We are a small machine shop that builds laboratory equipment to order, one customer at a time. Coating laboratories keep asking us for a vertical dip coater: a machine that lowers a flat sheet into a bath and draws it out at a constant speed.

1. Volume and cost: about 24 machines a year. Materials and labour should stay under €4,000 each, without the control box.
2. Workpiece: glass sheets 500 mm high, 100 to 500 mm wide and 1 to 3 mm thick, up to 2 kg. Only the top 15 mm may be touched.
3. Tank: it stands on the machine. It is 560 mm wide, 100 mm front to back and 560 mm high, weighs 35 kg full, and is filled to 540 mm with the sheet in. Coat at least the lower 400 mm, then lift the sheet clear of the rim.
4. Speed: any constant speed from 0.1 to 50 mm/s, steady within 2 %.
5. If power fails, the sheet stays where it is.
6. Going down, the machine may press on a hand or the tank with no more than 150 N, weight included. This is the laboratories' safety rule.
7. Ethanol and toluene are used under extraction that keeps vapour below the ignition limit. No grease or wear debris may reach the bath.
8. Space: 700 mm wide, 450 mm deep, 1,500 mm high. At most 30 kg without the tank, so that two people can carry it.
9. Benches are up to 4 mm out of level at a corner. The machine must not tip at 10° (EN 61010-1).
10. The control box stands apart and gives 24 V DC, 20 W. Its lead has ten cores and a 16 mm round ten-pin plug.
11. One person loads a sheet by hand, without tools, at the same height every time.
12. We mill and turn. We can't pay for moulds or press tools, and one fitter builds each machine.

---

**What the bath and the sheet ask for**

1. **Travel 500 mm.** The sheet must dip 400 mm, pass 20 mm of tank wall above the liquid, and clear the rim. With 500 mm of travel, its lower edge runs from 592 to 92 mm above the base. That dips 540 − 92 = 448 mm and leaves 32 mm over the rim at the top. At the bottom the clamps stay 19 mm above the rim.

2. **Move the sheet, not the tank.** A full tank weighs 35 kg and its liquid would ripple. Sheet, clamps, crossbar and carriage come to about 5 kg, or 49 N.

**Reaching over the tank from behind**

3. **One axis at the rear.** Two driven columns beside the tank would carry the sheet without overhang, but need two screws kept in step, which adds cost. One slider carries a crossbar with two forward arms, and the sheet hangs 130 mm in front of the slider's face. Sheet and hanger put about 6 N m on the guide: 20 N × 0.168 m, plus 2.6 N m from the hanger itself.

4. **A short actuator on a ladder frame.** An actuator standing on the base would be some 500 mm longer, and the slider would never use that length. Two 40 × 40 mm posts and three rungs hold a 690 mm body where the slider runs. Stock slotted profile needs no welding or straightening.

5. **A thick base.** It is 600 × 400 × 19 mm. As a beam between left and right feet (545 mm), it sags 0.07 mm under the tank: 343 N × 545³/(48EI). A 10 mm plate would sag 0.5 mm and tilt the posts. Its 12 kg also keeps the centre of mass low. Each foot levels 5 mm either way.

**Slow, steady and safe on one screw**

6. **Ball screw, 12 × 5 mm, driven one to one.** A belt moving 40 mm a turn would advance 4 µm per microstep at 10,000 to the turn; the screw advances 0.5 µm. A sliding screw can hold its load by itself, but tends to stick and slip at 0.1 mm/s. The top speed is 600 rpm, so no reducer is needed.

7. **Motor.** Lifting 49 N takes 49 × 0.005/(2π × 0.9) = 0.043 N m. A 42 mm stepper of 0.42 N m at 1.7 A, set to 1.1 A, gives 0.27 N m and stalls at about 300 N. The coupling carries 5 N m.

8. **Less current going down.** At 0.3 A the motor stalls at 84 N. With 49 N of weight, the slider presses with 133 N. The controller also lowers at 5 mm/s at most, because the spinning screw adds its impact. The full travel then takes 100 s.

9. **Brake on the screw's lower end.** It closes when power goes, and holds even if the coupling slips. Its 0.24 N m equals 300 N at the nut, six times the weight.

10. **Bearings.** An angular-contact pair at the top takes the thrust, so the screw hangs in tension. The lower bearing floats.

11. **One rail, two blocks 44 mm apart.** A second rail would have to be set parallel to the first. If a sheet catches at its middle while it is lifted, 300 N × 0.168 m = 50 N m loads each block with 1.15 kN. At a corner, 300 N × 0.25 m adds 1.7 kN sideways, which makes 2.85 kN at most, against a rating of 4.61 kN. The rail's seat and the grooves for both bearing carriers are milled in one cut, which keeps the screw in line.

**Keeping grease out of the bath**

12. The body, a back with two sides, encloses screw and rail. A stainless strip, 45 × 0.15 mm, is held over its 35 mm slot by two magnet strips. Inside the slider an acetal guide lifts the strip over the carriage, and two rollers lay it down again.

**Holding 15 mm of glass**

13. **Crossbar 550 × 70 × 8 mm.** Each arm twists it with about 2 N m, which lowers the sheet by 0.2 mm. A 5 mm bar would let it drop 0.8 mm.

14. **A rod with two sliding clamps.** A flat along the 16 mm stainless rod keeps them from turning. They set from 30 to 500 mm apart and lock by thumb screws. The jaws open 6 mm and cover 13 mm of glass. Two acetal pins in each clamp stop the top edge at a fixed height. Fluororubber pads withstand both solvents.

**Ten cores**

15. The motor's driver sits in the control box, so the motor takes four cores. Three sensors return on three, and brake feed, sensor feed and common return take the rest. A small board under the motor cover joins them to keyed plugs. One screened cable runs from there behind the left post to the socket box. Nothing on the slider is electric.

**How it is made at 24 a year**

- Base: 6061 tooling plate, left flat as bought; only its edges and holes are machined.
- Posts and rungs: sawn 6063 profile, tapped in its own core.
- Actuator body: a back and two like sides, milled from 6061 flat bar and joined by twelve M4 screws. An extrusion would save hours on every machine, but needs a die of its own. In three pieces, the hollow behind the lips lies open to the cutter.
- Carriage, slider, bearing carriers, clamps: milled 6061. Each bearing carrier's locating faces are cut with its bore or from the bore's centre.
- Arms, flag, strip retainers, cover: laser-cut, then milled, bent or welded as needed.
- Strip guide, rollers, stop pins: acetal, milled or turned.
- Bought: motor, brake, coupling, screw, rail, bearings, sensors, feet, socket.

**How one fitter builds it**

1. Lay the body's back and sides on a surface plate, lower ends flush, and screw them together. Screw in the rail and slide on the blocks.
2. On the bench, join carriage, nut, screw, tail block and brake. Slide them in from below.
3. Fit end cap, drive plate and upper bearings. Only then screw the carriage to its blocks, so that the screw centres it.
4. Fit coupling and motor. A window in the motor housing lets a key reach the coupling, also for service.
5. Clamp the strip below, fit the slider, then clamp the strip above, 0.3 mm short of taut. Fit sensors and board.
6. Screw the ladder together flat on a surface plate, then to the base.
7. Hang the actuator by two pins in the top rung's slot and screw it plumb.
8. Fit box, cables, cover, crossbar and clamps.
9. With a 2 kg sheet in the clamps, set the current for lowering so that the slider presses on a force gauge with no more than 133 N.

For a new strip, take off the crossbar, slider and two retainers.

**Check against the brief**

1. Cost: not costed; parts and hours must be priced against the €4,000 before release. Served by stock profile, plate left as bought, a single axis and no reducer. The hours for milling the body count against it.
2. Sheets: sizes met; 500 × 500 mm, 6 mm opening, 13 mm touched. Holding 2 kg safely is missed, as told below.
3. Coating: met; 448 mm dipped, 32 mm clear.
4. Speed: 0.1 to 50 mm/s is 1.2 to 600 rpm. Torque at 600 rpm and the 2 % steadiness are to be tested. Going down, 50 mm/s is missed: the pressing force limits it to 5 mm/s. This stays open until the laboratories are asked whether slow lowering will do; if not, the crossbar must yield upward on springs, so that the spinning mass doesn't strike with it.
5. Power failure: holding is met, 300 N against 49 N. How far the sheet drops while the brake closes is to be tested.
6. Pressing force: not yet secured. It is 133 N at a screw efficiency of 90 %, and a screw without friction would give 0.42 × 0.3/1.7 × 2π/0.005 + 49 = 142 N. That leaves only 8 N for impact, too little at 50 mm/s: the spinning screw counts as ½ × 0.53 kg × (6 × 2π/5)² = 15 kg, and with the slider's 5 kg it brings 0.025 J, which 8 N needs 3 mm to take up. A tank rim doesn't give that much, so the controller lowers at 5 mm/s at most. That brings a hundredth of the energy, which 8 N takes up within 0.1 mm. The current for lowering is set with a force gauge on each machine, and a moving slider's impact is still to be tested.
7. Grease and debris: to be tested.
8. Size: met; 600 × 400 × 1,357 mm, 5 mm more with the feet out. Mass: met; 25 kg budgeted, nearer 27 kg by adding up the pieces.
9. Levelling: met, 5 mm. Tipping: estimated at 13°, to be tested; the rear is the weak side.
10. Supply: ten cores, met. Brake 5 W, sensors 1.4 W and lifting 2.5 W leave 11 W for motor losses, to be tested.
11. Loading: no tools and a fixed height, met by thumb screws and stop pins. Whether one person can hold a 500 mm sheet while shutting both jaws is to be tested.
12. Shop: met; no moulds or press tools. An extruded body would need a die of its own, which the shop can't pay for, so the body is screwed together from milled flat bar. That adds hours to every machine. The sheet work, the board and the coatings are bought in.

Two weaknesses stay open. Only the pads' friction holds the sheet, and without an encoder lost steps show only when the slider reaches a sensor. The controller must therefore check its step count at the home sensor after every sheet and report a difference, which has to be programmed and tried out first. Safe holding is missed: a slack jaw could drop the glass on someone. Before the machine is released, springs must press the jaws shut, and the thumb screws must only open them for loading. Where such springs bear, clear of the thumb screws' heads, has to be worked out, and their force has to be tested on wet glass, down to 1 mm thick. The model doesn't have this yet: its thumb screws close the jaws, and its springs only push them open.

design.py (build123d, millimetres) builds the pieces and their assembly, and ends with product, the parts list, where each made piece names the folder of its shop programs. Its other words: bodies: what moves as one, the first standing still; joins: how the copies of a body hold; joints: a tree, each at 0 in the pose drawn; stops: copies that meet at the end of a range; couples: gears, screws, belts and cables; followers: pushed along until they touch; springs: their two ends; cables: drawn only; order: each copy with the way it comes from, and how far; show: about six seconds of the product at work; comes_out: pulls right out; bends: pressed aside as the other moves; yearly: how many are made in a year; spec: the ratings, loads, sizes and flows of such a product; drives: what moves each axis; tools: tool points with their payload; unit: two parts of one bought reducer or screw; tolerances: datums, sizes and fits that matter, by piece. Part 1 of 3:

FILE: design.py
"""Vertical dip coater for plates up to 500 x 500 mm: one ball-screw axis on a ladder frame."""
import math
from typing import NamedTuple

from build123d import *


# ---------------------------------------------------------------- stand
HEIGHT = 1357
BASE_W, BASE_D, BASE_T, BASE_R = 600, 400, 19.05, 3  # 3/4 inch tooling plate
BASE_TOP = 50
FOOT_INSET = 27.5
FOOT_D, FOOT_RIM, FOOT_NECK, FOOT_H = 40, 13, 22, 21
FOOT_M, FOOT_STUD, FOOT_STUD_IN, FOOT_NUT, FOOT_FLATS, LEVELLING = 8, 35, 11, 4, 17, 5  # the foot turns on a stud that is fast in the base
PROFILE, PROFILE_R, CORE = 40, 3, 6.8  # 40 x 40 profile, slot 8, core for M8
SLOT_OPEN, SLOT_LIP, SLOT_WIDE, SLOT_DEEP, SLOT_FLOOR = 8.2, 4.5, 20.4, 12.2, 11.6  # takes slot-8 nuts
VOID, VOID_AT = 5.6, 15
POST_PITCH, POST_Y, FRAME_TOP, POST_CAP_T = 195, 160, 1050, 3
POST_L = FRAME_TOP - BASE_TOP - POST_CAP_T
RUNG_L, RUNG_PITCH = POST_PITCH - PROFILE, 195
RUNG_Z = [FRAME_TOP - PROFILE / 2 - k * RUNG_PITCH for k in (2, 1, 0)]
PROFILE_SUNK = 13  # screw heads bear on the core
BRACKET_LEG, BRACKET_T, BRACKET_W, BRACKET_FLARE, BRACKET_HOLE = 56, 7, 30, 30, 44
BRACKET_WAYS = (-90, 0, 180)  # front, right, left

# ---------------------------------------------------------------- actuator; y counts from the screw's axis, + to the rear
STROKE, OVERTRAVEL, LEAD = 500, 5, 5  # the limit sensors trip half way through the overtravel
BODY_W, BACK, FRONT, BODY_R = 60, 42, -24, 2
AXIS_Y = POST_Y - PROFILE / 2 - BACK
END_Z, END_CAP_H, DRIVE_Z = 553, 20, 1246
BODY_Z = END_Z + END_CAP_H
BODY_L = DRIVE_Z - BODY_Z
WALL, FLOOR, LIP, OPENING = 4, 31, 5, 35
BOSS_X, BOSS_Y = 20.5, -7  # screw bosses behind the lips
BODY_INSIDE = BODY_W / 2 - WALL  # here the sides meet the back
SEAT, RAIL_SEAT_W, TAIL_SEAT_L, DRIVE_SEAT_L, SEAT_R = 32, 16, 42, 7, 6.5  # milled into the floor
LEDGE_GAP = 0.2  # beside its tongue the drive plate clears the floor
SIDE_SCREW_Y, SIDE_SCREW_Z = 36, [BODY_L / 2 + 102 * k for k in (-2.5, -1.5, -0.5, 0.5, 1.5, 2.5)]  # clear of the other holes in the back
DUCT_W, DUCT_DEEP, NOTCH_W, NOTCH_H, NOTCH_R = 8, 4, 7, 10, 3.4  # cable groove in the back, and its notch
GROMMET_T, GROMMET_SQUEEZE = 3, 0.5
MAGNET_X, MAGNET_W, MAGNET_T, MAGNET_GROOVE = 20.5, 3, 1.5, 1.7
END_SCREW_AT = ((24.5, -12), (21, 36))  # into the sides, into the back
MOUNT_X = 20
HANG_X, HANG_D, HANG_L, HANG_OUT = 11, 8, 12, 5  # two pins rest in the top rung's slot while the screws are started
END_POCKET_D, END_POCKET_DEEP = 40, 15  # room for the brake

RAIL_L, RAIL_W, RAIL_H, RAIL_WAIST, RAIL_PITCH, RAIL_SINK = 600, 15, 10, 12.6, 40, 4.5  # miniature rail 15
RAIL_Z = DRIVE_Z - 1 - RAIL_L / 2
RAIL_HOLES = [RAIL_PITCH * k for k in range(-7, 8)]
BLOCK_H, BLOCK_GAP, BLOCK_W, BLOCK_L, BLOCK_STEEL, BLOCK_ALONG, BLOCK_ACROSS, BLOCK_THREAD = 16, 4, 32, 42.1, 26.7, 20, 25, 4
BLOCK_Z = (-10, 34)  # from the slider's middle

SLIDER_Z, SLIDER_L, SLIDER_FACE, SLIDER_R = 1183, 110, -38, 2
SLIDER_UNDER = FRONT - 1
SLIDER_HOLE_X, SLIDER_HOLE_Z = 16, 25
STEM_W, STEM_LOW, STEM_HIGH, STEM_FRONT, STEM_BACK = 33, -56, 51, -22, SEAT - BLOCK_H
WING_L, WING_FRONT, WING_SCREW_X, WING_SCREW_Z = 56, -30, 26, 21
TROUGH_W, TROUGH_FLOOR, PASSAGE_D = 46, -27.5, 14
STRIP_W, STRIP_T, STRIP_RISE = 45, 0.15, 4.2
STRIP_CLAMP_L, STRIP_CLAMP_W, STRIP_CLAMP_T, STRIP_CLAMP_X = 50, 12, 1.52, 19
STRIP_CLAMP_Z = (END_Z + 12, DRIVE_Z + 8.5)
ROLLER_D, ROLLER_L, ROLLER_Z, ROLLER_LIFT, ROLLER_PIN, ROLLER_PIN_L = 8, 46.4, 48.5, 0.4, 3, 14  # the magnets pull the strip down the last 0.4
ROLLER_Y = FRONT - STRIP_T - ROLLER_LIFT - ROLLER_D / 2
CHANNEL_W, CHANNEL_R, ROLLER_ROOM, ROLLER_FLOOR = 47, 2.2, 10, -33.5
GUIDE_W, GUIDE_SCREW_Z = 16, 12
GUIDE_L, GUIDE_SHOULDER, GUIDE_DROP = 60, 4, 1  # the strip rides on two round shoulders, well inside the rollers
ARCH_L, ARCH_FLOOR = 40, -32  # between the shoulders the strip springs into a low arch, which this pocket in the slider clears
CREST, RAMP = WING_L / 2 + 0.5, 25  # from over the wings the strip falls to the body in two like arcs
FLAG_L, FLAG_T, FLAG_R, FLAG_Z, FLAG_FACE, FLAG_REACH, FLAG_SCREW_Y, FLAG_SCREW_Z = 32, 1.21, 1.3, 1, 25, 8, 8, 11
FLAG_END, FLAG_WEB, VANE_L = 2, 20, 20  # the vane is the flag's bent leg, at its upper end
SENSOR_X, SENSOR_D, SENSOR_L, SENSOR_GAP = -21.5, 5, 25, 0.8  # M5 x 0.5 barrel; its thread sets the gap
UPPER_LIMIT_Z = SLIDER_Z + FLAG_Z + FLAG_L / 2 + OVERTRAVEL / 2
HOME_Z = UPPER_LIMIT_Z - 13
LOWER_LIMIT_Z = UPPER_LIMIT_Z - VANE_L - STROKE - OVERTRAVEL
SENSOR_Z = (UPPER_LIMIT_Z, HOME_Z, LOWER_LIMIT_Z)

SCREW_D, JOURNAL_D, JOURNAL_L, JOURNAL_THREAD, END_D, DRIVE_END_L, TAIL_END_L = 12, 8, 26, 9, 6, 9, 24
NUT_D, NUT_L, NUT_FLANGE_D, NUT_FLANGE_T, NUT_FLATS, NUT_PCD = 24, 40, 40, 10, 30, 32
NUT_Z = SLIDER_Z + STEM_LOW
NUT_ROOM = NUT_L - NUT_FLANGE_T + 1
BUMPER_D, BUMPER_BORE, BUMPER_T, BUMPER_SEAT_D, BUMPER_SEAT = 24, 16, 8, 24.6, 1
THRUST_BEARING, TAIL_BEARING = (8, 22, 7, 12.5), (6, 19, 6, 10.2)  # 708 and 626: bore, outside, width, inner ring
DRIVE_H, PILOT_D, PILOT_H, SHOULDER_H, SHOULDER_D = 17, 36, 2, 4, 19
SHOULDER_Z = DRIVE_Z + SHOULDER_H
PAIR_TOP = SHOULDER_Z + 2 * THRUST_BEARING[2]
RETAINER_D, RETAINER_T, RETAINER_SPIGOT, RETAINER_BORE, RETAINER_PCD = 35, 3, 1.5, 18, 29
SPACER_D, SPACER_L, LOCKNUT_FLATS, LOCKNUT_D, LOCKNUT_H = 12, 5, 14, 18, 6.5
TAIL_H, TAIL_FRONT, TAIL_SCREW_X = 14, -19, 10
TAIL_Z = NUT_Z - NUT_FLANGE_T - STROKE - OVERTRAVEL - BUMPER_T + BUMPER_SEAT - TAIL_H
TAIL_SHOULDER_Z = TAIL_Z + TAIL_H - 2
THREAD_L = SHOULDER_Z - TAIL_SHOULDER_Z
CIRCLIP_T, CIRCLIP_GROOVE, CIRCLIP_SLOT = 0.7, 5.7, 0.8  # DIN 471 6 x 0.7
BRAKE_D, BRAKE_L, BRAKE_PCD, BRAKE_FLANGE, BRAKE_DISC, BRAKE_PLATE, BRAKE_HUB, BRAKE_HUB_L = 37, 24, 31, 2, 3, 2.5, 10.5, 8
BRAKE_ANGLES, BRAKE_LEADS, BRAKE_AIR = (30, 150, 270), 13, 0.1  # air on each side of the disc when released
BRAKE_LEAD_Z = TAIL_Z - BRAKE_LEADS
KEY_B, KEY_L, KEY_DEEP = 2, 8, 1.2  # DIN 6885 A
KEY_Z = TAIL_Z - BRAKE_FLANGE - BRAKE_HUB_L / 2
COUPLING_D, COUPLING_HUB, COUPLING_JAWS, COUPLING_SCREW_X, COUPLING_SEAT = 20, 8, 9, 6.5, 2.5
COUPLING_Z = SHOULDER_Z + JOURNAL_L + DRIVE_END_L + COUPLING_JAWS / 2
HOUSING_Z, HOUSING_H, HOUSING_ROOF = DRIVE_Z + DRIVE_H, 48, 6
HOUSING_SCREW_X, HOUSING_SCREW_Y = 25.5, (-3, 11)
WINDOW_W, WINDOW_H, WINDOW_Z, WINDOW_R = 20, 26, 25, 4.5  # the key reaches the coupling here
MOTOR_Z = HOUSING_Z + HOUSING_H
MOTOR_S, MOTOR_L, MOTOR_PITCH, MOTOR_PILOT, MOTOR_SHAFT, MOTOR_SHAFT_L = 42.3, 40, 31, 22, 5, 24  # NEMA 17
MOTOR_FRONT, MOTOR_REAR, MOTOR_CORNER, MOTOR_THREAD, MOTOR_LEADS = 8, 9, 4.5, 4.5, 34.6

# ---------------------------------------------------------------- motor cover, board, connector box
STANDOFF_L, STANDOFF_STUD, STANDOFF_FLATS, STANDOFF_UNDERCUT = 15, 6, 5.5, 0.75
COVER_W, COVER_FRONT = 96, -54
COVER_T, COVER_BEND = 2.28, 2.4  # bears a leaning hand
COVER_INSIDE = BACK + STANDOFF_L
COVER_BACK = COVER_INSIDE + COVER_T
COVER_FACE_H, COVER_SCOOP = 85, 64
COVER_BACK_H, COVER_SIDE_H = 130, 165
COVER_FOOT_X, COVER_FOOT_Z = 12, 1234  # low enough to leave the plugs room to be drawn
BOARD_W, BOARD_H, BOARD_T, BOARD_R = 80, 48, 1.6, 2
BOARD_Z, BOARD_Y = HOUSING_Z + 26, COVER_INSIDE - STANDOFF_L - BOARD_T
BOARD_HOLE_D, BOARD_HOLE_X, BOARD_HOLE_Z = 3.2, 24, (-4, 16)
HOUSING_BACK = BOARD_Y - STANDOFF_L
PLUG_PITCH, PLUG_T, PLUG_L, PLUG_OUT = 2.5, 6, 13.5, 2  # JST XH, side entry
PLUGS = {"Upper limit": (3, -31, -1), "Home": (3, -19, -1), "Lower limit": (3, -7, -1), "Brake": (2, 3, -1), "Trunk": (10, 22.5, -1), "Motor": (4, 0, 1)}  # poles, x, lower or upper edge
BOX_W, BOX_H, BOX_D, BOX_R, BOX_X, BOX_Z, LID_T = 50, 36, 26.5, 2, -116, 999, 1.52
BOX_WALL, BOX_FLOOR, BOX_ROOF, BOX_BACK, BOX_INNER_R = 2.5, 2.5, 7, 4.5, 3.5
BOX_SCREW_Z, LID_SCREW_X, LID_SCREW_Z = (-10.5, 6), 19, 14
GLAND_X, GLAND_Z, GLAND_M, GLAND_L = -13.5, 2, 16, 25
SOCKET_X, SOCKET_Y, SOCKET_D, SOCKET_CAP_D, SOCKET_CAP_L = -6.5, -15, 16, 20, 15
TRUNK_D, TRUNK_BEND, LEAD_D = 7.5, 24, 2.6  # the trunk is a screened LiYCY 10 x 0.25
CLIP_D, CLIP_Z, CLIP_X, CLIP_REACH, CLIP_T = 8, 1135, 10, 12, 1.2
EARTH_D, BOX_EARTH_X, BOX_EARTH_Z, DRIVE_EARTH_Y = 1.6, 4, 6, 22
TAG_T, TAG_EYE, TOOTH_T = 0.3, 10.5, 0.8
RING_D, RING_T, RING_EYE = 20, 0.5, 14  # earthing ring under the socket's flange

# ---------------------------------------------------------------- crossbar, hanger and clamps
BAR_W, BAR_H, BAR_T = 550, 69.85, 7.938  # 2 3/4 x 5/16 inch flat bar
BAR_Y = AXIS_Y + SLIDER_FACE
ARM_T, ARM_L, ARM_FLAT, ARM_STEP, ARM_NOSE_H = 9.53, 139, 39, 65, 35
ARM_X, ARM_SCREW_Z, ARM_DOWEL_Z = (BAR_W - ARM_T) / 2, 25, 10
ROD_D, ROD_L, ROD_CHAMFER, ROD_Y, ROD_Z = 15.875, 566, 1, -70, 1171  # 5/8 inch ground bar
ROD_FLAT, ROD_BORE, ROD_CORNER = 6.5, 16.2, 3.5  # a flat along the rod's underside keys it in the arms and keeps the clamps plumb
ARM_ROD = (ROD_Y - BAR_Y + BAR_T, ROD_Z - SLIDER_Z)
CLAMP_X, CLAMP_W, CLAMP_TOP, CLAMP_LOW, CLAMP_HUB, CLAMP_FRONT, CLAMP_BACK, CLAMP_R = 200, 30, 21, -42, -12, -13, 15.5, 2
WAIST_X, WAIST_Z, WAIST_R = 17, -25, 5.5
JAW_T, JAW_SCREW_Z, JAW_OPEN = 10, -23, 6
JAW_PIN_D, JAW_PIN_L, JAW_PIN_X, JAW_PIN_Z = 5, 30, 9.5, -17.5  # the pins bear the pad's moment about the screw
PAD_H, PAD_T, PAD_SUNK, PAD_Z = 8, 1.5, 1, -33.9
MOUTH_ANGLE, MOUTH_L, PAD_BEVEL = 30, 3.5, 1  # jaws and pads lead the sheet in
STOP_D, STOP_L, STOP_X, STOP_PRESS, STOP_ROOM = 4, 20, 7.5, -0.07, 0.3  # the sheet's edge seats on these pins, below spring and screw
SPRING_D, SPRING_WIRE, SPRING_FREE, SPRING_COILS, SPRING_POCKET = 8, 0.6, 17, 5, 6
THUMB_D, THUMB_K, THUMB_H, THUMB_COLLAR, LOCK_SCREW_L, JAW_SCREW_L = 20, 4, 11.5, 10, 16, 25  # DIN 464 M5
SHEET, SHEET_TOP = 500, 1142
SHEET_T = 3
JAW_FACE = SHEET_T / 2 + PAD_T - PAD_SUNK
SPRING_L = 2 * JAW_FACE + SPRING_POCKET
STOP_Z = SHEET_TOP - ROD_Z + STOP_D / 2
MOUTH_SLOPE = math.tan(math.radians(MOUTH_ANGLE))

# ---------------------------------------------------------------- threads and standard parts
PITCH = {2.5: 0.45, 3: 0.5, 4: 0.7, 5: 0.8, 6: 1, 8: 1.25, 10: 1.5, 12: 1.5}
CLEAR = {2.5: 2.9, 3: 3.4, 4: 4.5, 5: 5.5, 6: 6.6, 8: 9}
COUNTERBORE = {3: 6, 4: 8, 5: 10, 6: 11, 8: 14}
CAP_HEAD = {2.5: (4.5, 2), 3: (5.5, 2.5), 4: (7, 3), 5: (8.5, 4), 6: (10, 5), 8: (13, 6)}  # head, key
BUTTON_HEAD = {3: (5.7, 1.65, 2), 4: (7.6, 2.2, 2.5)}  # head, height, key
DOWEL_D, DOWEL_L, DIAMOND_LAND = 4, 12, 1.2
PRESS, SLIP = -0.02, 0.02  # reamers under and over a pin's size
PLAY, LEAD_IN = 0.05, 0.5

UP, DOWN, REAR, FORE, RIGHT, LEFT = (0, 0, 1), (0, 0, -1), (0, 1, 0), (0, -1, 0), (1, 0, 0), (-1, 0, 0)
ON, UNDER = (Align.CENTER, Align.CENTER, Align.MIN), (Align.CENTER, Align.CENTER, Align.MAX)
BOTH = (-1, 1)


class Holes(NamedTuple):
    """A pattern of like holes: their mouths, the way into the metal, and their sizes."""

    kind: str
    at: list
    into: tuple
    d: float
    depth: float
    through: bool = True
    pitch: float = 0
    sunk_d: float = 0
    sunk: float = 0

    @property
    def pilot_d(self):
        return {"drilled": self.d, "tapped": round(self.d - self.pitch + 0.01, 1), "reamed": round(self.d - (0.2 if self.d < 13 else 0.5), 1)}[self.kind]

    @property
    def pilot_depth(self):
        return self.depth if self.through else self.depth + (2 * self.pitch or 0.5)


def clearance(at, into, m, depth, sunk=0):
    return Holes("drilled", at, into, CLEAR[m], depth, sunk_d=COUNTERBORE[m] if sunk else 0, sunk=sunk)


def tapped(at, into, m, depth, through=False, pitch=None):
    return Holes("tapped", at, into, m, depth, through, pitch or PITCH[m])


def reamed(at, into, d, depth, through=True):
    return Holes("reamed", at, into, d, depth, through)


def cut_holes(*patterns):
    """Cuts hole patterns into the part that is being built."""
    for h in patterns:
        with Locations(*[Plane(p, z_dir=h.into) for p in h.at]):
            Cylinder(h.d / 2, h.depth, align=ON, mode=Mode.SUBTRACT)
            if not h.through:
                Cylinder(h.pilot_d / 2, h.pilot_depth, align=ON, mode=Mode.SUBTRACT)
            if h.sunk:
                Cylinder(h.sunk_d / 2, h.sunk, align=ON, mode=Mode.SUBTRACT)


def circle_of(d, angles):
    return [(d / 2 * math.cos(math.radians(a)), d / 2 * math.sin(math.radians(a))) for a in angles]


def rounded(corners):
    """An outline through corners (x, y, radius), counter-clockwise."""
    with BuildSketch() as outline:
        Polygon(*[c[:2] for c in corners], align=None)
        for x, y, r in corners:
            if r:
                fillet(outline.vertices().sort_by_distance((x, y, 0))[0], r)
    return outline.sketch


def span(x, y, r=0):
    """A rectangle from x[0] to x[1] and from y[0] to y[1]."""
    return rounded([(x[0], y[0], r), (x[1], y[0], r), (x[1], y[1], r), (x[0], y[1], r)])


def about(middle, size):
    return middle - size / 2, middle + size / 2


def facing(y):
    """The upright plane at y, seen from the front: a sketch's x and y are x and z, and extrusions come forward."""
    return Plane.XZ.offset(-y)


def circular_edge(part, d, z):
    return [e for e in part.edges().filter_by(GeomType.CIRCLE) if abs(e.radius - d / 2) < 1e-3 and abs(e.arc_center.Z - z) < 1e-3]


DIAGONALS = (45, 135, 225, 315)
END_SCREWS = [(s * x, y) for x, y in END_SCREW_AT for s in BOTH]
DRIVE_SCREWS = END_SCREWS[:2]
HOUSING_SCREWS = [(s * HOUSING_SCREW_X, y) for y in HOUSING_SCREW_Y for s in BOTH]
MOTOR_SCREWS = [(s * MOTOR_PITCH / 2, t * MOTOR_PITCH / 2) for s in BOTH for t in BOTH]
WING_SCREWS = [(s * WING_SCREW_X, k * WING_SCREW_Z) for s in BOTH for k in (-1, 0, 1)]
BAR_SCREWS = [(s * SLIDER_HOLE_X, t * SLIDER_HOLE_Z) for s in BOTH for t in BOTH]
BLOCK_SCREWS = [(s * BLOCK_ACROSS / 2, t * BLOCK_ALONG / 2) for s in BOTH for t in BOTH]
BOARD_SCREWS = [(s * BOARD_HOLE_X, z) for z in BOARD_HOLE_Z for s in BOTH]
FEET = [(s * (BASE_W / 2 - FOOT_INSET), t * (BASE_D / 2 - FOOT_INSET)) for s in BOTH for t in BOTH]
POSTS = [(s * POST_PITCH / 2, POST_Y) for s in BOTH]

# ================================================================ stand
BASE_FOOT_HOLES = tapped([(x, y, -BASE_T) for x, y in FEET], UP, FOOT_M, FOOT_STUD_IN + 2)
BASE_POST_HOLES = clearance([(x, y, -BASE_T) for x, y in POSTS], UP, 8, BASE_T, sunk=9)
BASE_BRACKET_HOLES = tapped([(x + u, y + v, 0) for x, y in POSTS for u, v in circle_of(PROFILE + 2 * BRACKET_HOLE, BRACKET_WAYS)], DOWN, 8, 13)


def make_base():
    with BuildPart() as base:
        with BuildSketch():
            RectangleRounded(BASE_W, BASE_D, BASE_R)
        extrude(amount=-BASE_T)
        cut_holes(BASE_FOOT_HOLES, BASE_POST_HOLES, BASE_BRACKET_HOLES)
    return base.part


def frame_section():
    face, neck, wide, floor = PROFILE / 2, SLOT_OPEN / 2, SLOT_WIDE / 2, SLOT_FLOOR / 2
    half = [(face - SLOT_DEEP, floor), (face - SLOT_DEEP + wide - floor, wide), (face - SLOT_LIP, wide), (face - SLOT_LIP, neck), (face + 1, neck)]
    with BuildSketch() as section:
        RectangleRounded(PROFILE, PROFILE, PROFILE_R)
        with PolarLocations(0, 4):
            Polygon(*[(x, -y) for x, y in half], *half[::-1], align=None, mode=Mode.SUBTRACT)
        with GridLocations(2 * VOID_AT, 2 * VOID_AT, 2, 2):
            RectangleRounded(VOID, VOID, 1, mode=Mode.SUBTRACT)
        Circle(CORE / 2, mode=Mode.SUBTRACT)
    return section.sketch


POST_RUNG_HOLES = clearance([(PROFILE / 2, 0, z - BASE_TOP) for z in RUNG_Z], LEFT, 8, PROFILE, sunk=PROFILE_SUNK)
POST_END_HOLE = tapped([(0, 0, 0)], UP, 8, 23)


def make_post():
    with BuildPart() as post:
        extrude(frame_section(), amount=POST_L)
        cut_holes(POST_RUNG_HOLES, POST_END_HOLE)
    return post.part


RUNG_MOUNT_HOLES = clearance([(0, PROFILE / 2, s * MOUNT_X) for s in BOTH], FORE, 6, PROFILE, sunk=PROFILE_SUNK)
RUNG_END_HOLES = [tapped([(0, 0, s * RUNG_L / 2)], (0, 0, -s), 8, 21) for s in BOTH]


def make_rung():
    with BuildPart() as rung:
        extrude(frame_section(), amount=RUNG_L / 2, both=True)
        cut_holes(RUNG_MOUNT_HOLES, *RUNG_END_HOLES)
    return rung.part


BRACKET_FOOT_HOLE = clearance([(BRACKET_HOLE, 0, BRACKET_T)], DOWN, 8, BRACKET_T)
BRACKET_POST_HOLE = clearance([(BRACKET_T, 0, BRACKET_HOLE)], LEFT, 8, BRACKET_T)


def make_post_bracket():
    with BuildPart() as bracket:
        with BuildSketch(Plane.XZ):
            add(rounded([(0, 0, 0), (BRACKET_LEG, 0, 0), (BRACKET_LEG, BRACKET_T, 3), (BRACKET_T, BRACKET_T, BRACKET_FLARE), (BRACKET_T, BRACKET_LEG, 3), (0, BRACKET_LEG, 0)]))
        extrude(amount=BRACKET_W / 2, both=True)
        cut_holes(BRACKET_FOOT_HOLE, BRACKET_POST_HOLE)
    return bracket.part


# ================================================================ actuator: body and ends
def side_section():
    """The right side, with its lip and screw boss; the left one is the same piece, turned end for end."""
    side, lip = BODY_W / 2, FRONT + LIP
    with BuildSketch() as section:
        add(rounded([(OPENING / 2, FRONT, 0), (side, FRONT, BODY_R), (side, BACK, BODY_R), (BODY_INSIDE, BACK, 0),
                     (BODY_INSIDE, BOSS_Y, 1), (BOSS_X, BOSS_Y, 0), (BOSS_X, lip, 1), (OPENING / 2, lip, 0)]))
        with Locations((MAGNET_X, FRONT)):
            Rectangle(MAGNET_W + 0.3, 2 * MAGNET_GROOVE, mode=Mode.SUBTRACT)
    return section.sketch


def back_section():
    with BuildSketch() as section:
        add(span(about(0, 2 * BODY_INSIDE), (FLOOR, BACK)))
        with Locations((0, BACK)):
            RectangleRounded(DUCT_W, 2 * DUCT_DEEP, 1, mode=Mode.SUBTRACT)
    return section.sketch


BODY_RAIL_HOLES = tapped([(0, BACK - DUCT_DEEP, RAIL_Z + z - BODY_Z) for z in RAIL_HOLES], FORE, 3, BACK - DUCT_DEEP - SEAT, through=True)
BODY_MOUNT_HOLES = tapped([(s * MOUNT_X, BACK, z - BODY_Z) for z in RUNG_Z for s in BOTH], FORE, 6, BACK - FLOOR, through=True)
BODY_SENSOR_HOLES = tapped([(SENSOR_X, BACK, z - BODY_Z) for z in SENSOR_Z], FORE, SENSOR_D, BACK - FLOOR, through=True, pitch=0.5)
BODY_CLIP_HOLE = tapped([(CLIP_X + CLIP_REACH, BACK, CLIP_Z - BODY_Z)], FORE, 4, BACK - FLOOR, through=True)
BODY_TAIL_HOLES = clearance([(s * TAIL_SCREW_X, BACK, TAIL_Z + TAIL_H / 2 - BODY_Z) for s in BOTH], FORE, 4, BACK - SEAT, sunk=5)
BODY_DRIVE_HOLES = clearance([(s * TAIL_SCREW_X, BACK, BODY_L + DRIVE_H / 2) for s in BOTH], FORE, 4, BACK - SEAT, sunk=5)
BODY_COVER_HOLES = tapped([(s * COVER_FOOT_X, BACK, COVER_FOOT_Z - BODY_Z) for s in BOTH], FORE, 3, 7.5)
BODY_HANG_HOLES = reamed([(s * HANG_X, BACK, RUNG_Z[-1] - BODY_Z) for s in BOTH], FORE, HANG_D + PRESS, HANG_L - HANG_OUT, through=False)
BODY_LOWER_HOLES = tapped([(x, y, 0) for x, y in END_SCREWS[2:]], UP, 4, 10)
BODY_SIDE_HOLES = [tapped([(s * BODY_INSIDE, SIDE_SCREW_Y, z) for z in SIDE_SCREW_Z], (-s, 0, 0), 4, 9) for s in BOTH]


def body_seats():
    """The rail's seat, with its shoulder on the left, and the grooves for tail block and drive plate: one cut puts both bearings in line with the rail."""
    groove, left, right = (STEM_W + PLAY) / 2, -RAIL_W / 2, RAIL_SEAT_W - RAIL_W / 2
    drive, end = BODY_L - DRIVE_SEAT_L, BODY_L + DRIVE_H + 20
    return rounded([(-groove, -20, 0), (groove, -20, 0), (groove, TAIL_SEAT_L, SEAT_R), (right, TAIL_SEAT_L, 0), (right, drive, 0), (groove, drive, SEAT_R),
                    (groove, end, 0), (-groove, end, 0), (-groove, drive, SEAT_R), (left, drive, 0), (left, TAIL_SEAT_L, 0), (-groove, TAIL_SEAT_L, SEAT_R)])


def body_notch():
    """The brake's lead passes from the inside to the cable groove."""
    return span(about(0, NOTCH_W), (-NOTCH_H, NOTCH_H), NOTCH_R)


def make_actuator_back():
    with BuildPart() as body:
        extrude(back_section(), amount=BODY_L + DRIVE_H)  # runs on above the sides as a ledge for the drive plate
        extrude(facing(SEAT) * body_seats(), amount=SEAT - FLOOR, mode=Mode.SUBTRACT)
        extrude(facing(BACK) * body_notch(), amount=BACK - FLOOR, mode=Mode.SUBTRACT)
        cut_holes(BODY_RAIL_HOLES, BODY_MOUNT_HOLES, BODY_SENSOR_HOLES, BODY_CLIP_HOLE, BODY_TAIL_HOLES, BODY_DRIVE_HOLES, BODY_COVER_HOLES, BODY_HANG_HOLES, BODY_LOWER_HOLES, *BODY_SIDE_HOLES)
    return body.part


SIDE_BACK_HOLES = clearance([(BODY_W / 2, SIDE_SCREW_Y, z) for z in SIDE_SCREW_Z], LEFT, 4, WALL)
SIDE_END_HOLES = [tapped([(*END_SCREWS[1], z)], way, 4, 10) for z, way in ((0, UP), (BODY_L, DOWN))]


def make_actuator_side():
    with BuildPart() as side:
        extrude(side_section(), amount=BODY_L)
        cut_holes(SIDE_BACK_HOLES, *SIDE_END_HOLES)
    return side.part


END_CAP_HOLES = clearance([(x, y, 0) for x, y in END_SCREWS], UP, 4, END_CAP_H, sunk=8)
END_CAP_STRIP_HOLES = tapped([(s * STRIP_CLAMP_X, FRONT, STRIP_CLAMP_Z[0] - END_Z) for s in BOTH], REAR, 3, 5.5)


def make_end_cap():
    with BuildPart() as cap:
        extrude(span(about(0, BODY_W), (FRONT, BACK), BODY_R), amount=END_CAP_H)
        with Locations((0, 0, END_CAP_H)):
            Hole(END_POCKET_D / 2, END_POCKET_DEEP)
        cut_holes(END_CAP_HOLES, END_CAP_STRIP_HOLES)
    return cap.part


TAIL_FOOT_HOLES = tapped([(s * TAIL_SCREW_X, SEAT, TAIL_H / 2) for s in BOTH], FORE, 4, 9)
TAIL_BRAKE_HOLES = tapped([(x, y, TAIL_H) for x, y in circle_of(BRAKE_PCD, BRAKE_ANGLES)], DOWN, 3, TAIL_H, through=True)


def make_tail_block():
    with BuildPart() as block:
        extrude(span(about(0, STEM_W), (TAIL_FRONT, SEAT), 1), amount=TAIL_H)
        with Locations((0, 0, TAIL_H)):
            CounterBoreHole(TAIL_BEARING[1] / 2, BUMPER_SEAT_D / 2, BUMPER_SEAT)  # the outer ring floats in this bore
        chamfer(circular_edge(block, TAIL_BEARING[1], 0), LEAD_IN)
        cut_holes(TAIL_FOOT_HOLES, TAIL_BRAKE_HOLES)
    return block.part


DRIVE_END_HOLES = clearance([(x, y, DRIVE_H) for x, y in DRIVE_SCREWS], DOWN, 4, DRIVE_H, sunk=5)
DRIVE_FOOT_HOLES = tapped([(s * TAIL_SCREW_X, SEAT, DRIVE_H / 2) for s in BOTH], FORE, 4, 9)
DRIVE_RETAINER_HOLES = tapped([(x, y, DRIVE_H + PILOT_H) for x, y in circle_of(RETAINER_PCD, DIAGONALS)], DOWN, 3, 8)
DRIVE_HOUSING_HOLES = tapped([(x, y, DRIVE_H) for x, y in HOUSING_SCREWS], DOWN, 3, 7.5)
DRIVE_STRIP_HOLES = tapped([(s * STRIP_CLAMP_X, FRONT, STRIP_CLAMP_Z[1] - DRIVE_Z) for s in BOTH], REAR, 3, 5.5)
DRIVE_EARTH_HOLE = tapped([(BODY_W / 2, DRIVE_EARTH_Y, DRIVE_H / 2)], LEFT, 3, 5.5)


def drive_outline(back):
    side = BODY_W / 2
    return rounded([(-side, FRONT, BODY_R), (side, FRONT, BODY_R), (side, back, 0), (-side, back, 0)])


def make_drive_plate():
    top = DRIVE_H + PILOT_H
    with BuildPart() as plate:
        extrude(drive_outline(FLOOR - LEDGE_GAP), amount=DRIVE_H)
        extrude(span(about(0, STEM_W), (FLOOR - LEDGE_GAP, SEAT)), amount=DRIVE_H)  # the tongue, in the body's groove
        Cylinder((PILOT_D - PLAY) / 2, top, align=ON)  # centres the motor housing
        with Locations((0, 0, top)):
            CounterBoreHole(SHOULDER_D / 2, THRUST_BEARING[1] / 2, top - SHOULDER_H)
        Hole(BUMPER_SEAT_D / 2, BUMPER_SEAT)
        chamfer(circular_edge(plate, THRUST_BEARING[1], top) + circular_edge(plate, PILOT_D - PLAY, top), LEAD_IN)
        cut_holes(DRIVE_END_HOLES, DRIVE_FOOT_HOLES, DRIVE_RETAINER_HOLES, DRIVE_HOUSING_HOLES, DRIVE_STRIP_HOLES, DRIVE_EARTH_HOLE)
    return plate.part


RETAINER_HOLES = clearance([(x, y, RETAINER_SPIGOT + RETAINER_T) for x, y in circle_of(RETAINER_PCD, DIAGONALS)], DOWN, 3, RETAINER_T)
RETAINER_SPIGOT_D = THRUST_BEARING[1] - 0.2


def make_bearing_retainer():
    with BuildPart() as retainer:
        Cylinder(RETAINER_SPIGOT_D / 2, RETAINER_SPIGOT, align=ON)  # presses the outer rings on their shoulder
        with Locations((0, 0, RETAINER_SPIGOT)):
            Cylinder(RETAINER_D / 2, RETAINER_T, align=ON)
        Hole(RETAINER_BORE / 2)
        cut_holes(RETAINER_HOLES)
    return retainer.part


def make_bearing_spacer():
    with BuildPart() as spacer:
        Cylinder(SPACER_D / 2, SPACER_L, align=ON)
        Hole(JOURNAL_D / 2 + PLAY)
    return spacer.part


HOUSING_FOOT_HOLES = clearance([(x, y, HOUSING_H) for x, y in HOUSING_SCREWS], DOWN, 3, HOUSING_H, sunk=24)
HOUSING_MOTOR_HOLES = clearance([(x, y, 0) for x, y in MOTOR_SCREWS], UP, 3, HOUSING_H, sunk=21.5)
HOUSING_BOARD_HOLES = tapped([(x, HOUSING_BACK, BOARD_Z + z - HOUSING_Z) for x, z in BOARD_SCREWS], FORE, 3, 7.5)


def housing_window():
    return span(about(0, WINDOW_W), about(WINDOW_Z, WINDOW_H), WINDOW_R)


def make_motor_housing():
    with BuildPart() as housing:
        extrude(span(about(0, BODY_W), (FRONT, HOUSING_BACK), BODY_R), amount=HOUSING_H)
        Hole(PILOT_D / 2, HOUSING_H - HOUSING_ROOF)
        Hole((MOTOR_PILOT + PLAY) / 2)  # NEMA 17 pilot
        chamfer(circular_edge(housing, PILOT_D, 0) + circular_edge(housing, MOTOR_PILOT + PLAY, HOUSING_H), LEAD_IN)
        extrude(facing(0) * housing_window(), amount=-FRONT, mode=Mode.SUBTRACT)
        cut_holes(HOUSING_FOOT_HOLES, HOUSING_MOTOR_HOLES, HOUSING_BOARD_HOLES)
    return housing.part


def make_bumper():
    with BuildPart() as bumper:
        Cylinder(BUMPER_D / 2, BUMPER_T, align=ON)
        Hole(BUMPER_BORE / 2)
    return bumper.part


def make_lead_grommet():  # fills the body's notch; the end cap shuts it in
    side, top, r = NOTCH_W / 2 + GROMMET_SQUEEZE, NOTCH_H + GROMMET_SQUEEZE, NOTCH_R + GROMMET_SQUEEZE
    with BuildPart() as grommet:
        with BuildSketch():
            add(rounded([(-side, -GROMMET_SQUEEZE, 0.5), (side, -GROMMET_SQUEEZE, 0.5), (side, top, r), (-side, top, r)]))
            with Locations((0, BRAKE_LEAD_Z - BODY_Z)):
                Circle(LEAD_D / 2, mode=Mode.SUBTRACT)
        extrude(amount=GROMMET_T)
    return grommet.part


# ================================================================ actuator: what moves, and the strip that seals it
BLOCK_SCREW_SEAT = STEM_BACK - 26.5
CARRIAGE_BLOCK_HOLES = [
    clearance([(x, y, z + v) for z in BLOCK_Z for x, v in BLOCK_SCREWS if (abs(z + v) < WING_L / 2) == between], REAR, 3, STEM_BACK - y, sunk=BLOCK_SCREW_SEAT - y)
    for y, between in ((TROUGH_FLOOR, True), (STEM_FRONT, False))
]
CARRIAGE_WING_HOLES = tapped([(x, WING_FRONT, z) for x, z in WING_SCREWS], REAR, 3, SLIDER_UNDER - WING_FRONT, through=True)
CARRIAGE_GUIDE_HOLES = tapped([(0, STEM_FRONT, s * GUIDE_SCREW_Z) for s in BOTH], REAR, 3, 6.5)
CARRIAGE_NUT_HOLES = tapped([(x, y, STEM_LOW) for x, y in circle_of(NUT_PCD, DIAGONALS)], UP, 4, 11.5)
CARRIAGE_FLAG_HOLES = tapped([(-STEM_W / 2, FLAG_SCREW_Y, FLAG_Z + s * FLAG_SCREW_Z) for s in BOTH], RIGHT, 3, 6)
CARRIAGE_PASSAGE = Holes("drilled", [(0, 0, STEM_LOW)], UP, PASSAGE_D, STEM_HIGH - STEM_LOW)


def make_carriage():
    with BuildPart() as carriage:
        extrude(facing(STEM_BACK) * span(about(0, STEM_W), (STEM_LOW, STEM_HIGH)), amount=STEM_BACK - STEM_FRONT)
        extrude(facing(STEM_FRONT) * span(about(0, STEM_W), about(0, WING_L)), amount=STEM_FRONT - SLIDER_UNDER)  # the neck, in the body's slot
        extrude(facing(SLIDER_UNDER) * span(about(0, BODY_W), about(0, WING_L)), amount=SLIDER_UNDER - WING_FRONT)
        extrude(facing(TROUGH_FLOOR) * span(about(0, TROUGH_W), about(0, WING_L)), amount=TROUGH_FLOOR - WING_FRONT, mode=Mode.SUBTRACT)  # the strip runs here
        extrude(facing(STEM_FRONT) * span(about(0, GUIDE_W + 4 * PLAY), about(0, WING_L)), amount=STEM_FRONT - TROUGH_FLOOR, mode=Mode.SUBTRACT)
        with Locations((0, 0, STEM_LOW)):
            Hole(NUT_D / 2, NUT_ROOM)
        chamfer(circular_edge(carriage, NUT_D, STEM_LOW), LEAD_IN)
        cut_holes(CARRIAGE_PASSAGE, *CARRIAGE_BLOCK_HOLES, CARRIAGE_WING_HOLES, CARRIAGE_GUIDE_HOLES, CARRIAGE_NUT_HOLES, CARRIAGE_FLAG_HOLES)
    return carriage.part


SLIDER_T = WING_FRONT - SLIDER_FACE
SLIDER_WING_HOLES = clearance([(x, SLIDER_FACE, z) for x, z in WING_SCREWS], REAR, 3, SLIDER_T, sunk=4.5)
SLIDER_BAR_HOLES = tapped([(x, SLIDER_FACE, z) for x, z in BAR_SCREWS], REAR, 5, SLIDER_T, through=True)
SLIDER_DOWEL_HOLES = reamed([(s * SLIDER_HOLE_X, SLIDER_FACE, 0) for s in BOTH], REAR, DOWEL_D + PRESS, SLIDER_T)
SLIDER_PIN_HOLES = [reamed([(s * BODY_W / 2, ROLLER_Y, t * ROLLER_Z) for t in BOTH], (-s, 0, 0), ROLLER_PIN + PRESS, (BODY_W - CHANNEL_W) / 2) for s in BOTH]


def slider_channel():
    return span(about(0, CHANNEL_W), about(0, 2 * ROLLER_Z + ROLLER_ROOM), CHANNEL_R)


def slider_roller_room(side):
    return span(about(0, CHANNEL_W), about(side * ROLLER_Z, ROLLER_ROOM), CHANNEL_R)


def slider_arch_room():
    return span(about(0, TROUGH_W), about(0, ARCH_L), CHANNEL_R)


def make_slider():
    with BuildPart() as slider:
        extrude(facing(SLIDER_UNDER) * span(about(0, BODY_W), about(0, SLIDER_L), SLIDER_R), amount=SLIDER_UNDER - SLIDER_FACE)
        extrude(facing(SLIDER_UNDER) * span(about(0, BODY_W), about(0, WING_L + 2 * PLAY)), amount=SLIDER_UNDER - WING_FRONT, mode=Mode.SUBTRACT)  # sits over the wings
        extrude(facing(SLIDER_UNDER) * slider_channel(), amount=SLIDER_UNDER - WING_FRONT, mode=Mode.SUBTRACT)
        for side in BOTH:
            extrude(facing(SLIDER_UNDER) * slider_roller_room(side), amount=SLIDER_UNDER - ROLLER_FLOOR, mode=Mode.SUBTRACT)
        extrude(facing(WING_FRONT) * slider_arch_room(), amount=WING_FRONT - ARCH_FLOOR, mode=Mode.SUBTRACT)
        cut_holes(SLIDER_WING_HOLES, SLIDER_BAR_HOLES, SLIDER_DOWEL_HOLES, *SLIDER_PIN_HOLES)
    return slider.part


GUIDE_TOP = FRONT - STRIP_RISE
GUIDE_HOLES = clearance([(0, GUIDE_TOP, s * GUIDE_SCREW_Z) for s in BOTH], REAR, 3, STEM_FRONT - GUIDE_TOP, sunk=3)


def make_strip_guide():
    crest, end, shoulder = GUIDE_L / 2 - GUIDE_SHOULDER, GUIDE_L / 2, GUIDE_TOP + GUIDE_DROP
    with BuildPart() as guide:
        with BuildSketch(Plane.YZ):
            with BuildLine():
                Line((GUIDE_TOP, crest), (GUIDE_TOP, -crest))
                TangentArc((GUIDE_TOP, -crest), (shoulder, -end), tangent=(0, -1))
                Polyline((shoulder, -end), (STEM_FRONT, -end), (STEM_FRONT, end), (shoulder, end))
                TangentArc((GUIDE_TOP, crest), (shoulder, end), tangent=(0, 1))
            make_face()
        extrude(amount=GUIDE_W / 2, both=True)
        cut_holes(GUIDE_HOLES)
    return guide.part


ROLLER_HOLES = [reamed([(0, 0, s * ROLLER_L / 2)], (0, 0, -s), ROLLER_PIN + 2 * PLAY, 8, through=False) for s in BOTH]


def make_strip_roller():
    with BuildPart() as roller:
        Cylinder(ROLLER_D / 2, ROLLER_L)
        chamfer(roller.edges().filter_by(GeomType.CIRCLE), LEAD_IN)
        cut_holes(*ROLLER_HOLES)
    return roller.part


def make_strip_retainer():
    with BuildPart() as retainer:
        with BuildSketch():
            RectangleRounded(STRIP_CLAMP_L, STRIP_CLAMP_W, 2)
            with GridLocations(2 * STRIP_CLAMP_X, 0, 2, 1):
                Circle(CLEAR[3] / 2, mode=Mode.SUBTRACT)
        extrude(amount=STRIP_CLAMP_T)
    return retainer.part


FLAG_HOLES = clearance([(-FLAG_T, FLAG_SCREW_Y, s * FLAG_SCREW_Z) for s in BOTH], RIGHT, 3, FLAG_T)


def make_sensor_flag():
    under = FLAG_FACE - FLAG_T
    with BuildPart() as flag:
        section = rounded([(0, FLAG_END, 0), (0, FLAG_FACE, FLAG_R + FLAG_T), (-FLAG_REACH, FLAG_FACE, 0), (-FLAG_REACH, under, 0), (-FLAG_T, under, FLAG_R), (-FLAG_T, FLAG_END, 0)])
        extrude(section, amount=FLAG_L / 2, both=True)
        extrude(Plane.XY.offset(FLAG_L / 2 - VANE_L) * span((-FLAG_REACH, 0), (FLAG_WEB, FLAG_FACE)), amount=-FLAG_L, mode=Mode.SUBTRACT)
        cut_holes(FLAG_HOLES)
    return flag.part


# ================================================================ motor cover, board, connector box
HOOD_W = COVER_W - 2 * COVER_T
COVER_SCREWS = [(s * COVER_FOOT_X, COVER_FOOT_Z) for s in BOTH] + [(s * BOARD_HOLE_X, BOARD_Z + BOARD_HOLE_Z[1]) for s in BOTH]
HOOD_HOLES = Holes("drilled", [(x, COVER_BACK, z - HEIGHT) for x, z in COVER_SCREWS], FORE, 4, COVER_T)


def make_cover_hood():
    outer, front = COVER_BEND + COVER_T, COVER_FRONT + COVER_T
    with BuildPart() as hood:
        with BuildSketch(Plane.YZ):
            add(rounded([(COVER_BACK, -COVER_BACK_H, 0), (COVER_BACK, 0, outer), (COVER_FRONT, 0, outer), (COVER_FRONT, -COVER_FACE_H, 0),
                         (front, -COVER_FACE_H, 0), (front, -COVER_T, COVER_BEND), (COVER_INSIDE, -COVER_T, COVER_BEND), (COVER_INSIDE, -COVER_BACK_H, 0)]))
        extrude(amount=HOOD_W / 2, both=True)
        cut_holes(HOOD_HOLES)
    return hood.part


def make_cover_side():
    outer, edge = COVER_BEND + COVER_T, COVER_FRONT + COVER_SCOOP
    with BuildPart() as side:
        with BuildSketch():
            add(rounded([(COVER_BACK, -COVER_SIDE_H, 3), (COVER_BACK, 0, outer), (COVER_FRONT, 0, outer), (COVER_FRONT, -COVER_FACE_H, 0), (edge, -COVER_FACE_H, COVER_SCOOP - 2), (edge, -COVER_SIDE_H, 3)]))
        extrude(amount=COVER_T)
    return side.part


def make_junction_board():
    with BuildPart() as board:
        with BuildSketch():
            RectangleRounded(BOARD_W, BOARD_H, BOARD_R)
            with Locations(BOARD_SCREWS):
                Circle(BOARD_HOLE_D / 2, mode=Mode.SUBTRACT)
        extrude(amount=BOARD_T)
    return board.part


BOX_FIX_HOLES = clearance([(-POST_PITCH / 2 - BOX_X, -BOX_BACK, z) for z in BOX_SCREW_Z], REAR, 4, BOX_BACK)
BOX_LID_HOLES = tapped([(s * LID_SCREW_X, -BOX_D, LID_SCREW_Z) for s in BOTH], REAR, 3, 6)
BOX_GLAND_HOLE = tapped([(GLAND_X, -BOX_BACK, GLAND_Z)], REAR, GLAND_M, BOX_BACK, through=True, pitch=1.5)
BOX_EARTH_HOLE = tapped([(BOX_EARTH_X, -BOX_BACK, BOX_EARTH_Z)], REAR, 3, BOX_BACK, through=True)
BOX_SOCKET_HOLE = Holes("drilled", [(SOCKET_X, SOCKET_Y, -BOX_H / 2)], UP, SOCKET_D + 0.2, BOX_FLOOR)  # GX16 panel hole


def box_room():
    return span(about(0, BOX_W - 2 * BOX_WALL), (BOX_FLOOR - BOX_H / 2, BOX_H / 2 - BOX_ROOF), BOX_INNER_R)


def make_connector_box():
    with BuildPart() as box:
        with BuildSketch(facing(0)):
            RectangleRounded(BOX_W, BOX_H, BOX_R)
        extrude(amount=BOX_D)
        extrude(facing(-BOX_BACK) * box_room(), amount=BOX_D - BOX_BACK, mode=Mode.SUBTRACT)
        cut_holes(BOX_FIX_HOLES, BOX_LID_HOLES, BOX_GLAND_HOLE, BOX_EARTH_HOLE, BOX_SOCKET_HOLE)
    return box.part


def make_connector_lid():
    with BuildPart() as lid:
        with BuildSketch():
            RectangleRounded(BOX_W, BOX_H, BOX_R)
            with Locations([(s * LID_SCREW_X, LID_SCREW_Z) for s in BOTH]):
                Circle(CLEAR[3] / 2, mode=Mode.SUBTRACT)
        extrude(amount=LID_T)
    return lid.part


# ================================================================ crossbar, hanger and clamps
BAR_SLIDER_HOLES = clearance([(x, -BAR_T, z) for x, z in BAR_SCREWS], REAR, 5, BAR_T, sunk=3.5)
BAR_ARM_HOLES = clearance([(s * ARM_X, -BAR_T, t * ARM_SCREW_Z) for s in BOTH for t in BOTH], REAR, 5, BAR_T)
BAR_DOWEL_HOLES = reamed([(s * SLIDER_HOLE_X, -BAR_T, 0) for s in BOTH] + [(s * ARM_X, -BAR_T, t * ARM_DOWEL_Z) for s in BOTH for t in BOTH], REAR, DOWEL_D + SLIP, BAR_T)


def make_crossbar():
    with BuildPart() as bar:
        with BuildSketch(facing(0)):
            Rectangle(BAR_W, BAR_H)
        extrude(amount=BAR_T)
        cut_holes(BAR_SLIDER_HOLES, BAR_ARM_HOLES, BAR_DOWEL_HOLES)
    return bar.part


def rod_hole():
    """Round above, and flat below for the rod's flat."""
    r = ROD_BORE / 2
    with BuildSketch() as hole:
        with BuildLine():
            Polyline((-r, 0), (-r, -ROD_FLAT), (r, -ROD_FLAT), (r, 0))
            ThreePointArc((r, 0), (0, r), (-r, 0))
        make_face()
        fillet(hole.vertices().group_by(Axis.Y)[0], ROD_CORNER)
    return hole.sketch


ARM_SCREW_HOLES = tapped([(0, 0, s * ARM_SCREW_Z) for s in BOTH], FORE, 5, 10)
ARM_DOWEL_HOLES = reamed([(0, 0, s * ARM_DOWEL_Z) for s in BOTH], FORE, DOWEL_D + PRESS, DOWEL_L / 2, through=False)
ARM_ROD_SCREW_HOLE = clearance([(0, ARM_ROD[0], -BAR_H / 2)], UP, 4, BAR_H / 2 + ARM_ROD[1] - ROD_FLAT)


def make_arm():
    low, nose = -BAR_H / 2, ARM_NOSE_H - BAR_H / 2
    with BuildPart() as arm:
        with BuildSketch(Plane.YZ):
            add(rounded([(0, low, 0), (0, -low, 0), (-ARM_FLAT, -low, 3), (-ARM_STEP, nose, 10), (-ARM_L, nose, 3), (-ARM_L, low, 3)]))
        extrude(amount=ARM_T / 2, both=True)
        extrude(Plane.YZ * Pos(*ARM_ROD) * rod_hole(), amount=ARM_T / 2, both=True, mode=Mode.SUBTRACT)
        cut_holes(ARM_SCREW_HOLES, ARM_DOWEL_HOLES, ARM_ROD_SCREW_HOLE)
    return arm.part


ROD_SCREW_HOLES = tapped([(0, -ROD_FLAT, s * ARM_X) for s in BOTH], REAR, 4, 10)


def make_hanger_rod():
    with BuildPart() as rod:
        Cylinder(ROD_D / 2, ROD_L)
        chamfer(rod.edges().filter_by(GeomType.CIRCLE), ROD_CHAMFER)
        extrude(span(about(0, ROD_D), (-ROD_D, -ROD_FLAT)), amount=ROD_L / 2, both=True, mode=Mode.SUBTRACT)
        cut_holes(ROD_SCREW_HOLES)
    return rod.part


def clamp_outline(top):
    with BuildSketch() as outline:
        add(span(about(0, CLAMP_W), (CLAMP_LOW, top), CLAMP_R))
        with Locations([(s * WAIST_X, WAIST_Z) for s in BOTH]):
            Circle(WAIST_R, mode=Mode.SUBTRACT)
    return outline.sketch


def mouth_ramp(face, way):
    """The wedge that comes off a jaw's lower end; the jaw's metal lies that way along y from its face."""
    with BuildSketch(Plane.YZ) as wedge:
        Polygon((face, CLAMP_LOW + MOUTH_L), (face, CLAMP_LOW), (face + way * MOUTH_L * MOUTH_SLOPE, CLAMP_LOW), align=None)
    return wedge.sketch


PAD_GROOVE = about(PAD_Z, PAD_H + 4 * PLAY)
CLAMP_PLATE = CLAMP_BACK - JAW_FACE
CLAMP_LOCK_HOLE = tapped([(0, 0, CLAMP_TOP)], DOWN, 5, CLAMP_TOP - ROD_BORE / 2 + 1, through=True)
CLAMP_SCREW_HOLE = tapped([(0, JAW_FACE, JAW_SCREW_Z)], REAR, 5, CLAMP_PLATE, through=True)
CLAMP_PIN_HOLES = reamed([(s * JAW_PIN_X, JAW_FACE, JAW_PIN_Z) for s in BOTH], REAR, JAW_PIN_D + PRESS, CLAMP_PLATE)

CLAMP_STOP_HOLES = reamed([(s * STOP_X, JAW_FACE, STOP_Z) for s in BOTH], REAR, STOP_D + STOP_PRESS, STOP_L / 2, through=False)


def make_clamp_body():
    with BuildPart() as body:
        extrude(facing(CLAMP_BACK) * clamp_outline(CLAMP_TOP), amount=CLAMP_BACK - CLAMP_FRONT)
        extrude(facing(JAW_FACE) * span(about(0, CLAMP_W), (CLAMP_LOW, CLAMP_HUB)), amount=JAW_FACE - CLAMP_FRONT, mode=Mode.SUBTRACT)  # leaves the fixed jaw, behind the sheet
        extrude(facing(JAW_FACE + PAD_SUNK) * span(about(0, CLAMP_W), PAD_GROOVE), amount=PAD_SUNK, mode=Mode.SUBTRACT)
        extrude(mouth_ramp(JAW_FACE, 1), amount=CLAMP_W / 2, both=True, mode=Mode.SUBTRACT)
        extrude(Plane.YZ * rod_hole(), amount=CLAMP_W / 2, both=True, mode=Mode.SUBTRACT)  # the lock screw draws its flat up against the rod's
        cut_holes(CLAMP_LOCK_HOLE, CLAMP_SCREW_HOLE, CLAMP_PIN_HOLES, CLAMP_STOP_HOLES)
    return body.part


JAW_SCREW_HOLE = Holes("drilled", [(0, 0, JAW_SCREW_Z)], FORE, CLEAR[5], JAW_T, sunk_d=SPRING_D + 1, sunk=SPRING_POCKET)
JAW_PIN_HOLES = reamed([(s * JAW_PIN_X, 0, JAW_PIN_Z) for s in BOTH], FORE, JAW_PIN_D + 2 * PLAY, JAW_T)
JAW_STOP_HOLES = Holes("drilled", [(s * STOP_X, 0, STOP_Z) for s in BOTH], FORE, STOP_D + STOP_ROOM, JAW_T)


def make_clamp_jaw():
    with BuildPart() as jaw:
        extrude(facing(0) * clamp_outline(CLAMP_HUB - 0.5), amount=JAW_T)
        extrude(facing(0) * span(about(0, CLAMP_W), PAD_GROOVE), amount=PAD_SUNK, mode=Mode.SUBTRACT)
        extrude(mouth_ramp(0, -1), amount=CLAMP_W / 2, both=True, mode=Mode.SUBTRACT)
        cut_holes(JAW_SCREW_HOLE, JAW_PIN_HOLES, JAW_STOP_HOLES)
    return jaw.part


PAD_L = CLAMP_W - 2


def pad_section():
    """The pad grips on y = 0, and its lower edge is bevelled."""
    low, high = about(0, PAD_H)
    return rounded([(low + PAD_BEVEL, 0, 0), (high, 0, 0), (high, PAD_T, 0), (low, PAD_T, 0), (low, PAD_BEVEL * MOUTH_SLOPE, 0)])


def make_jaw_pad():
    with BuildPart() as pad:
        extrude(pad_section(), amount=PAD_L / 2, both=True)
    return pad.part


def make_stop_pin():
    with BuildPart() as pin:
        Cylinder(STOP_D / 2, STOP_L)
        chamfer(pin.edges().filter_by(GeomType.CIRCLE), LEAD_IN)
    return pin.part


def make_jaw_spring():
    with BuildPart() as spring:
        Cylinder(SPRING_D / 2, SPRING_L, align=ON)
        Hole(SPRING_D / 2 - SPRING_WIRE)
    return spring.part


# ================================================================ bought parts
def hexagon(across_flats):
    with BuildSketch() as outline:
        RegularPolygon(across_flats / 2, 6, major_radius=False)
    return outline.sketch


def make_cap_screw(m, length):  # ISO 4762
    head, key = CAP_HEAD[m]
    with BuildPart() as screw:
        Cylinder(head / 2, m, align=ON)
        Cylinder(m / 2, length, align=UNDER)
        chamfer(circular_edge(screw, head, m) + circular_edge(screw, m, -length), m / 10)
        extrude(Plane.XY.offset(m) * hexagon(key), amount=-0.55 * m, mode=Mode.SUBTRACT)
    return screw.part


def make_button_screw(m, length):  # ISO 7380
    head, high, key = BUTTON_HEAD[m]
    with BuildPart() as screw:
        with BuildSketch(Plane.XZ):
            with BuildLine():
                Polyline((0.45 * m, high), (0, high), (0, -length), (0.4 * m, -length), (m / 2, 0.1 * m - length), (m / 2, 0), (head / 2, 0), (head / 2, 0.15 * high))
                RadiusArc((head / 2, 0.15 * high), (0.45 * m, high), -0.6 * head)
            make_face()
        revolve(axis=Axis.Z)
        extrude(Plane.XY.offset(high) * hexagon(key), amount=-0.6 * high, mode=Mode.SUBTRACT)
    return screw.part


def make_set_screw(m, length):  # ISO 4026
    with BuildPart() as screw:
        Cylinder(m / 2, length, align=UNDER)
        chamfer(circular_edge(screw, m, -length), 0.12 * m)
        extrude(hexagon(m / 2), amount=-0.6 * m, mode=Mode.SUBTRACT)
    return screw.part


def make_thumb_screw(length):  # DIN 464 M5
    with BuildPart() as screw:
        with Locations((0, 0, THUMB_H)):
            Cylinder(THUMB_D / 2, THUMB_K, align=UNDER)
        chamfer(screw.edges().filter_by(GeomType.CIRCLE), 0.5)
        with Locations((0, 0, THUMB_H - THUMB_K / 2)), PolarLocations(THUMB_D / 2, 36):
            Box(0.6, 0.6, THUMB_K, rotation=(0, 0, 45), mode=Mode.SUBTRACT)  # straight knurl
        Cylinder(THUMB_COLLAR / 2, THUMB_H - THUMB_K / 2, align=ON)
        Cylinder(2.5, length, align=UNDER)
        chamfer(circular_edge(screw, 5, -length), 0.5)
    return screw.part


def make_nut(m, across_flats, high):
    with BuildPart() as nut:
        Cylinder(0.58 * across_flats, high, align=ON)
        chamfer(nut.edges().filter_by(GeomType.CIRCLE), 0.07 * min(across_flats, 4 * high))
        extrude(hexagon(across_flats), amount=high, mode=Mode.INTERSECT)
        Hole(m / 2)
    return nut.part


def make_bearing_locknut():  # a set screw in one corner presses a brass pad on the thread
    with BuildPart() as nut:
        Cylinder(LOCKNUT_D / 2, LOCKNUT_H, align=ON)
        chamfer(nut.edges().filter_by(GeomType.CIRCLE), 0.5)
        Box(LOCKNUT_FLATS, LOCKNUT_FLATS, LOCKNUT_H, rotation=(0, 0, 45), align=ON, mode=Mode.INTERSECT)
        Hole(JOURNAL_D / 2)
        extrude(facing(2 - LOCKNUT_D / 2) * Pos(0, LOCKNUT_H / 2) * hexagon(1.5), amount=2, mode=Mode.SUBTRACT)
    return nut.part


def make_dowel(d, length):  # ISO 2338, ISO 8734
    with BuildPart() as dowel:
        Cylinder(d / 2, length, align=ON)
        chamfer(dowel.edges().filter_by(GeomType.CIRCLE), d / 10)
    return dowel.part
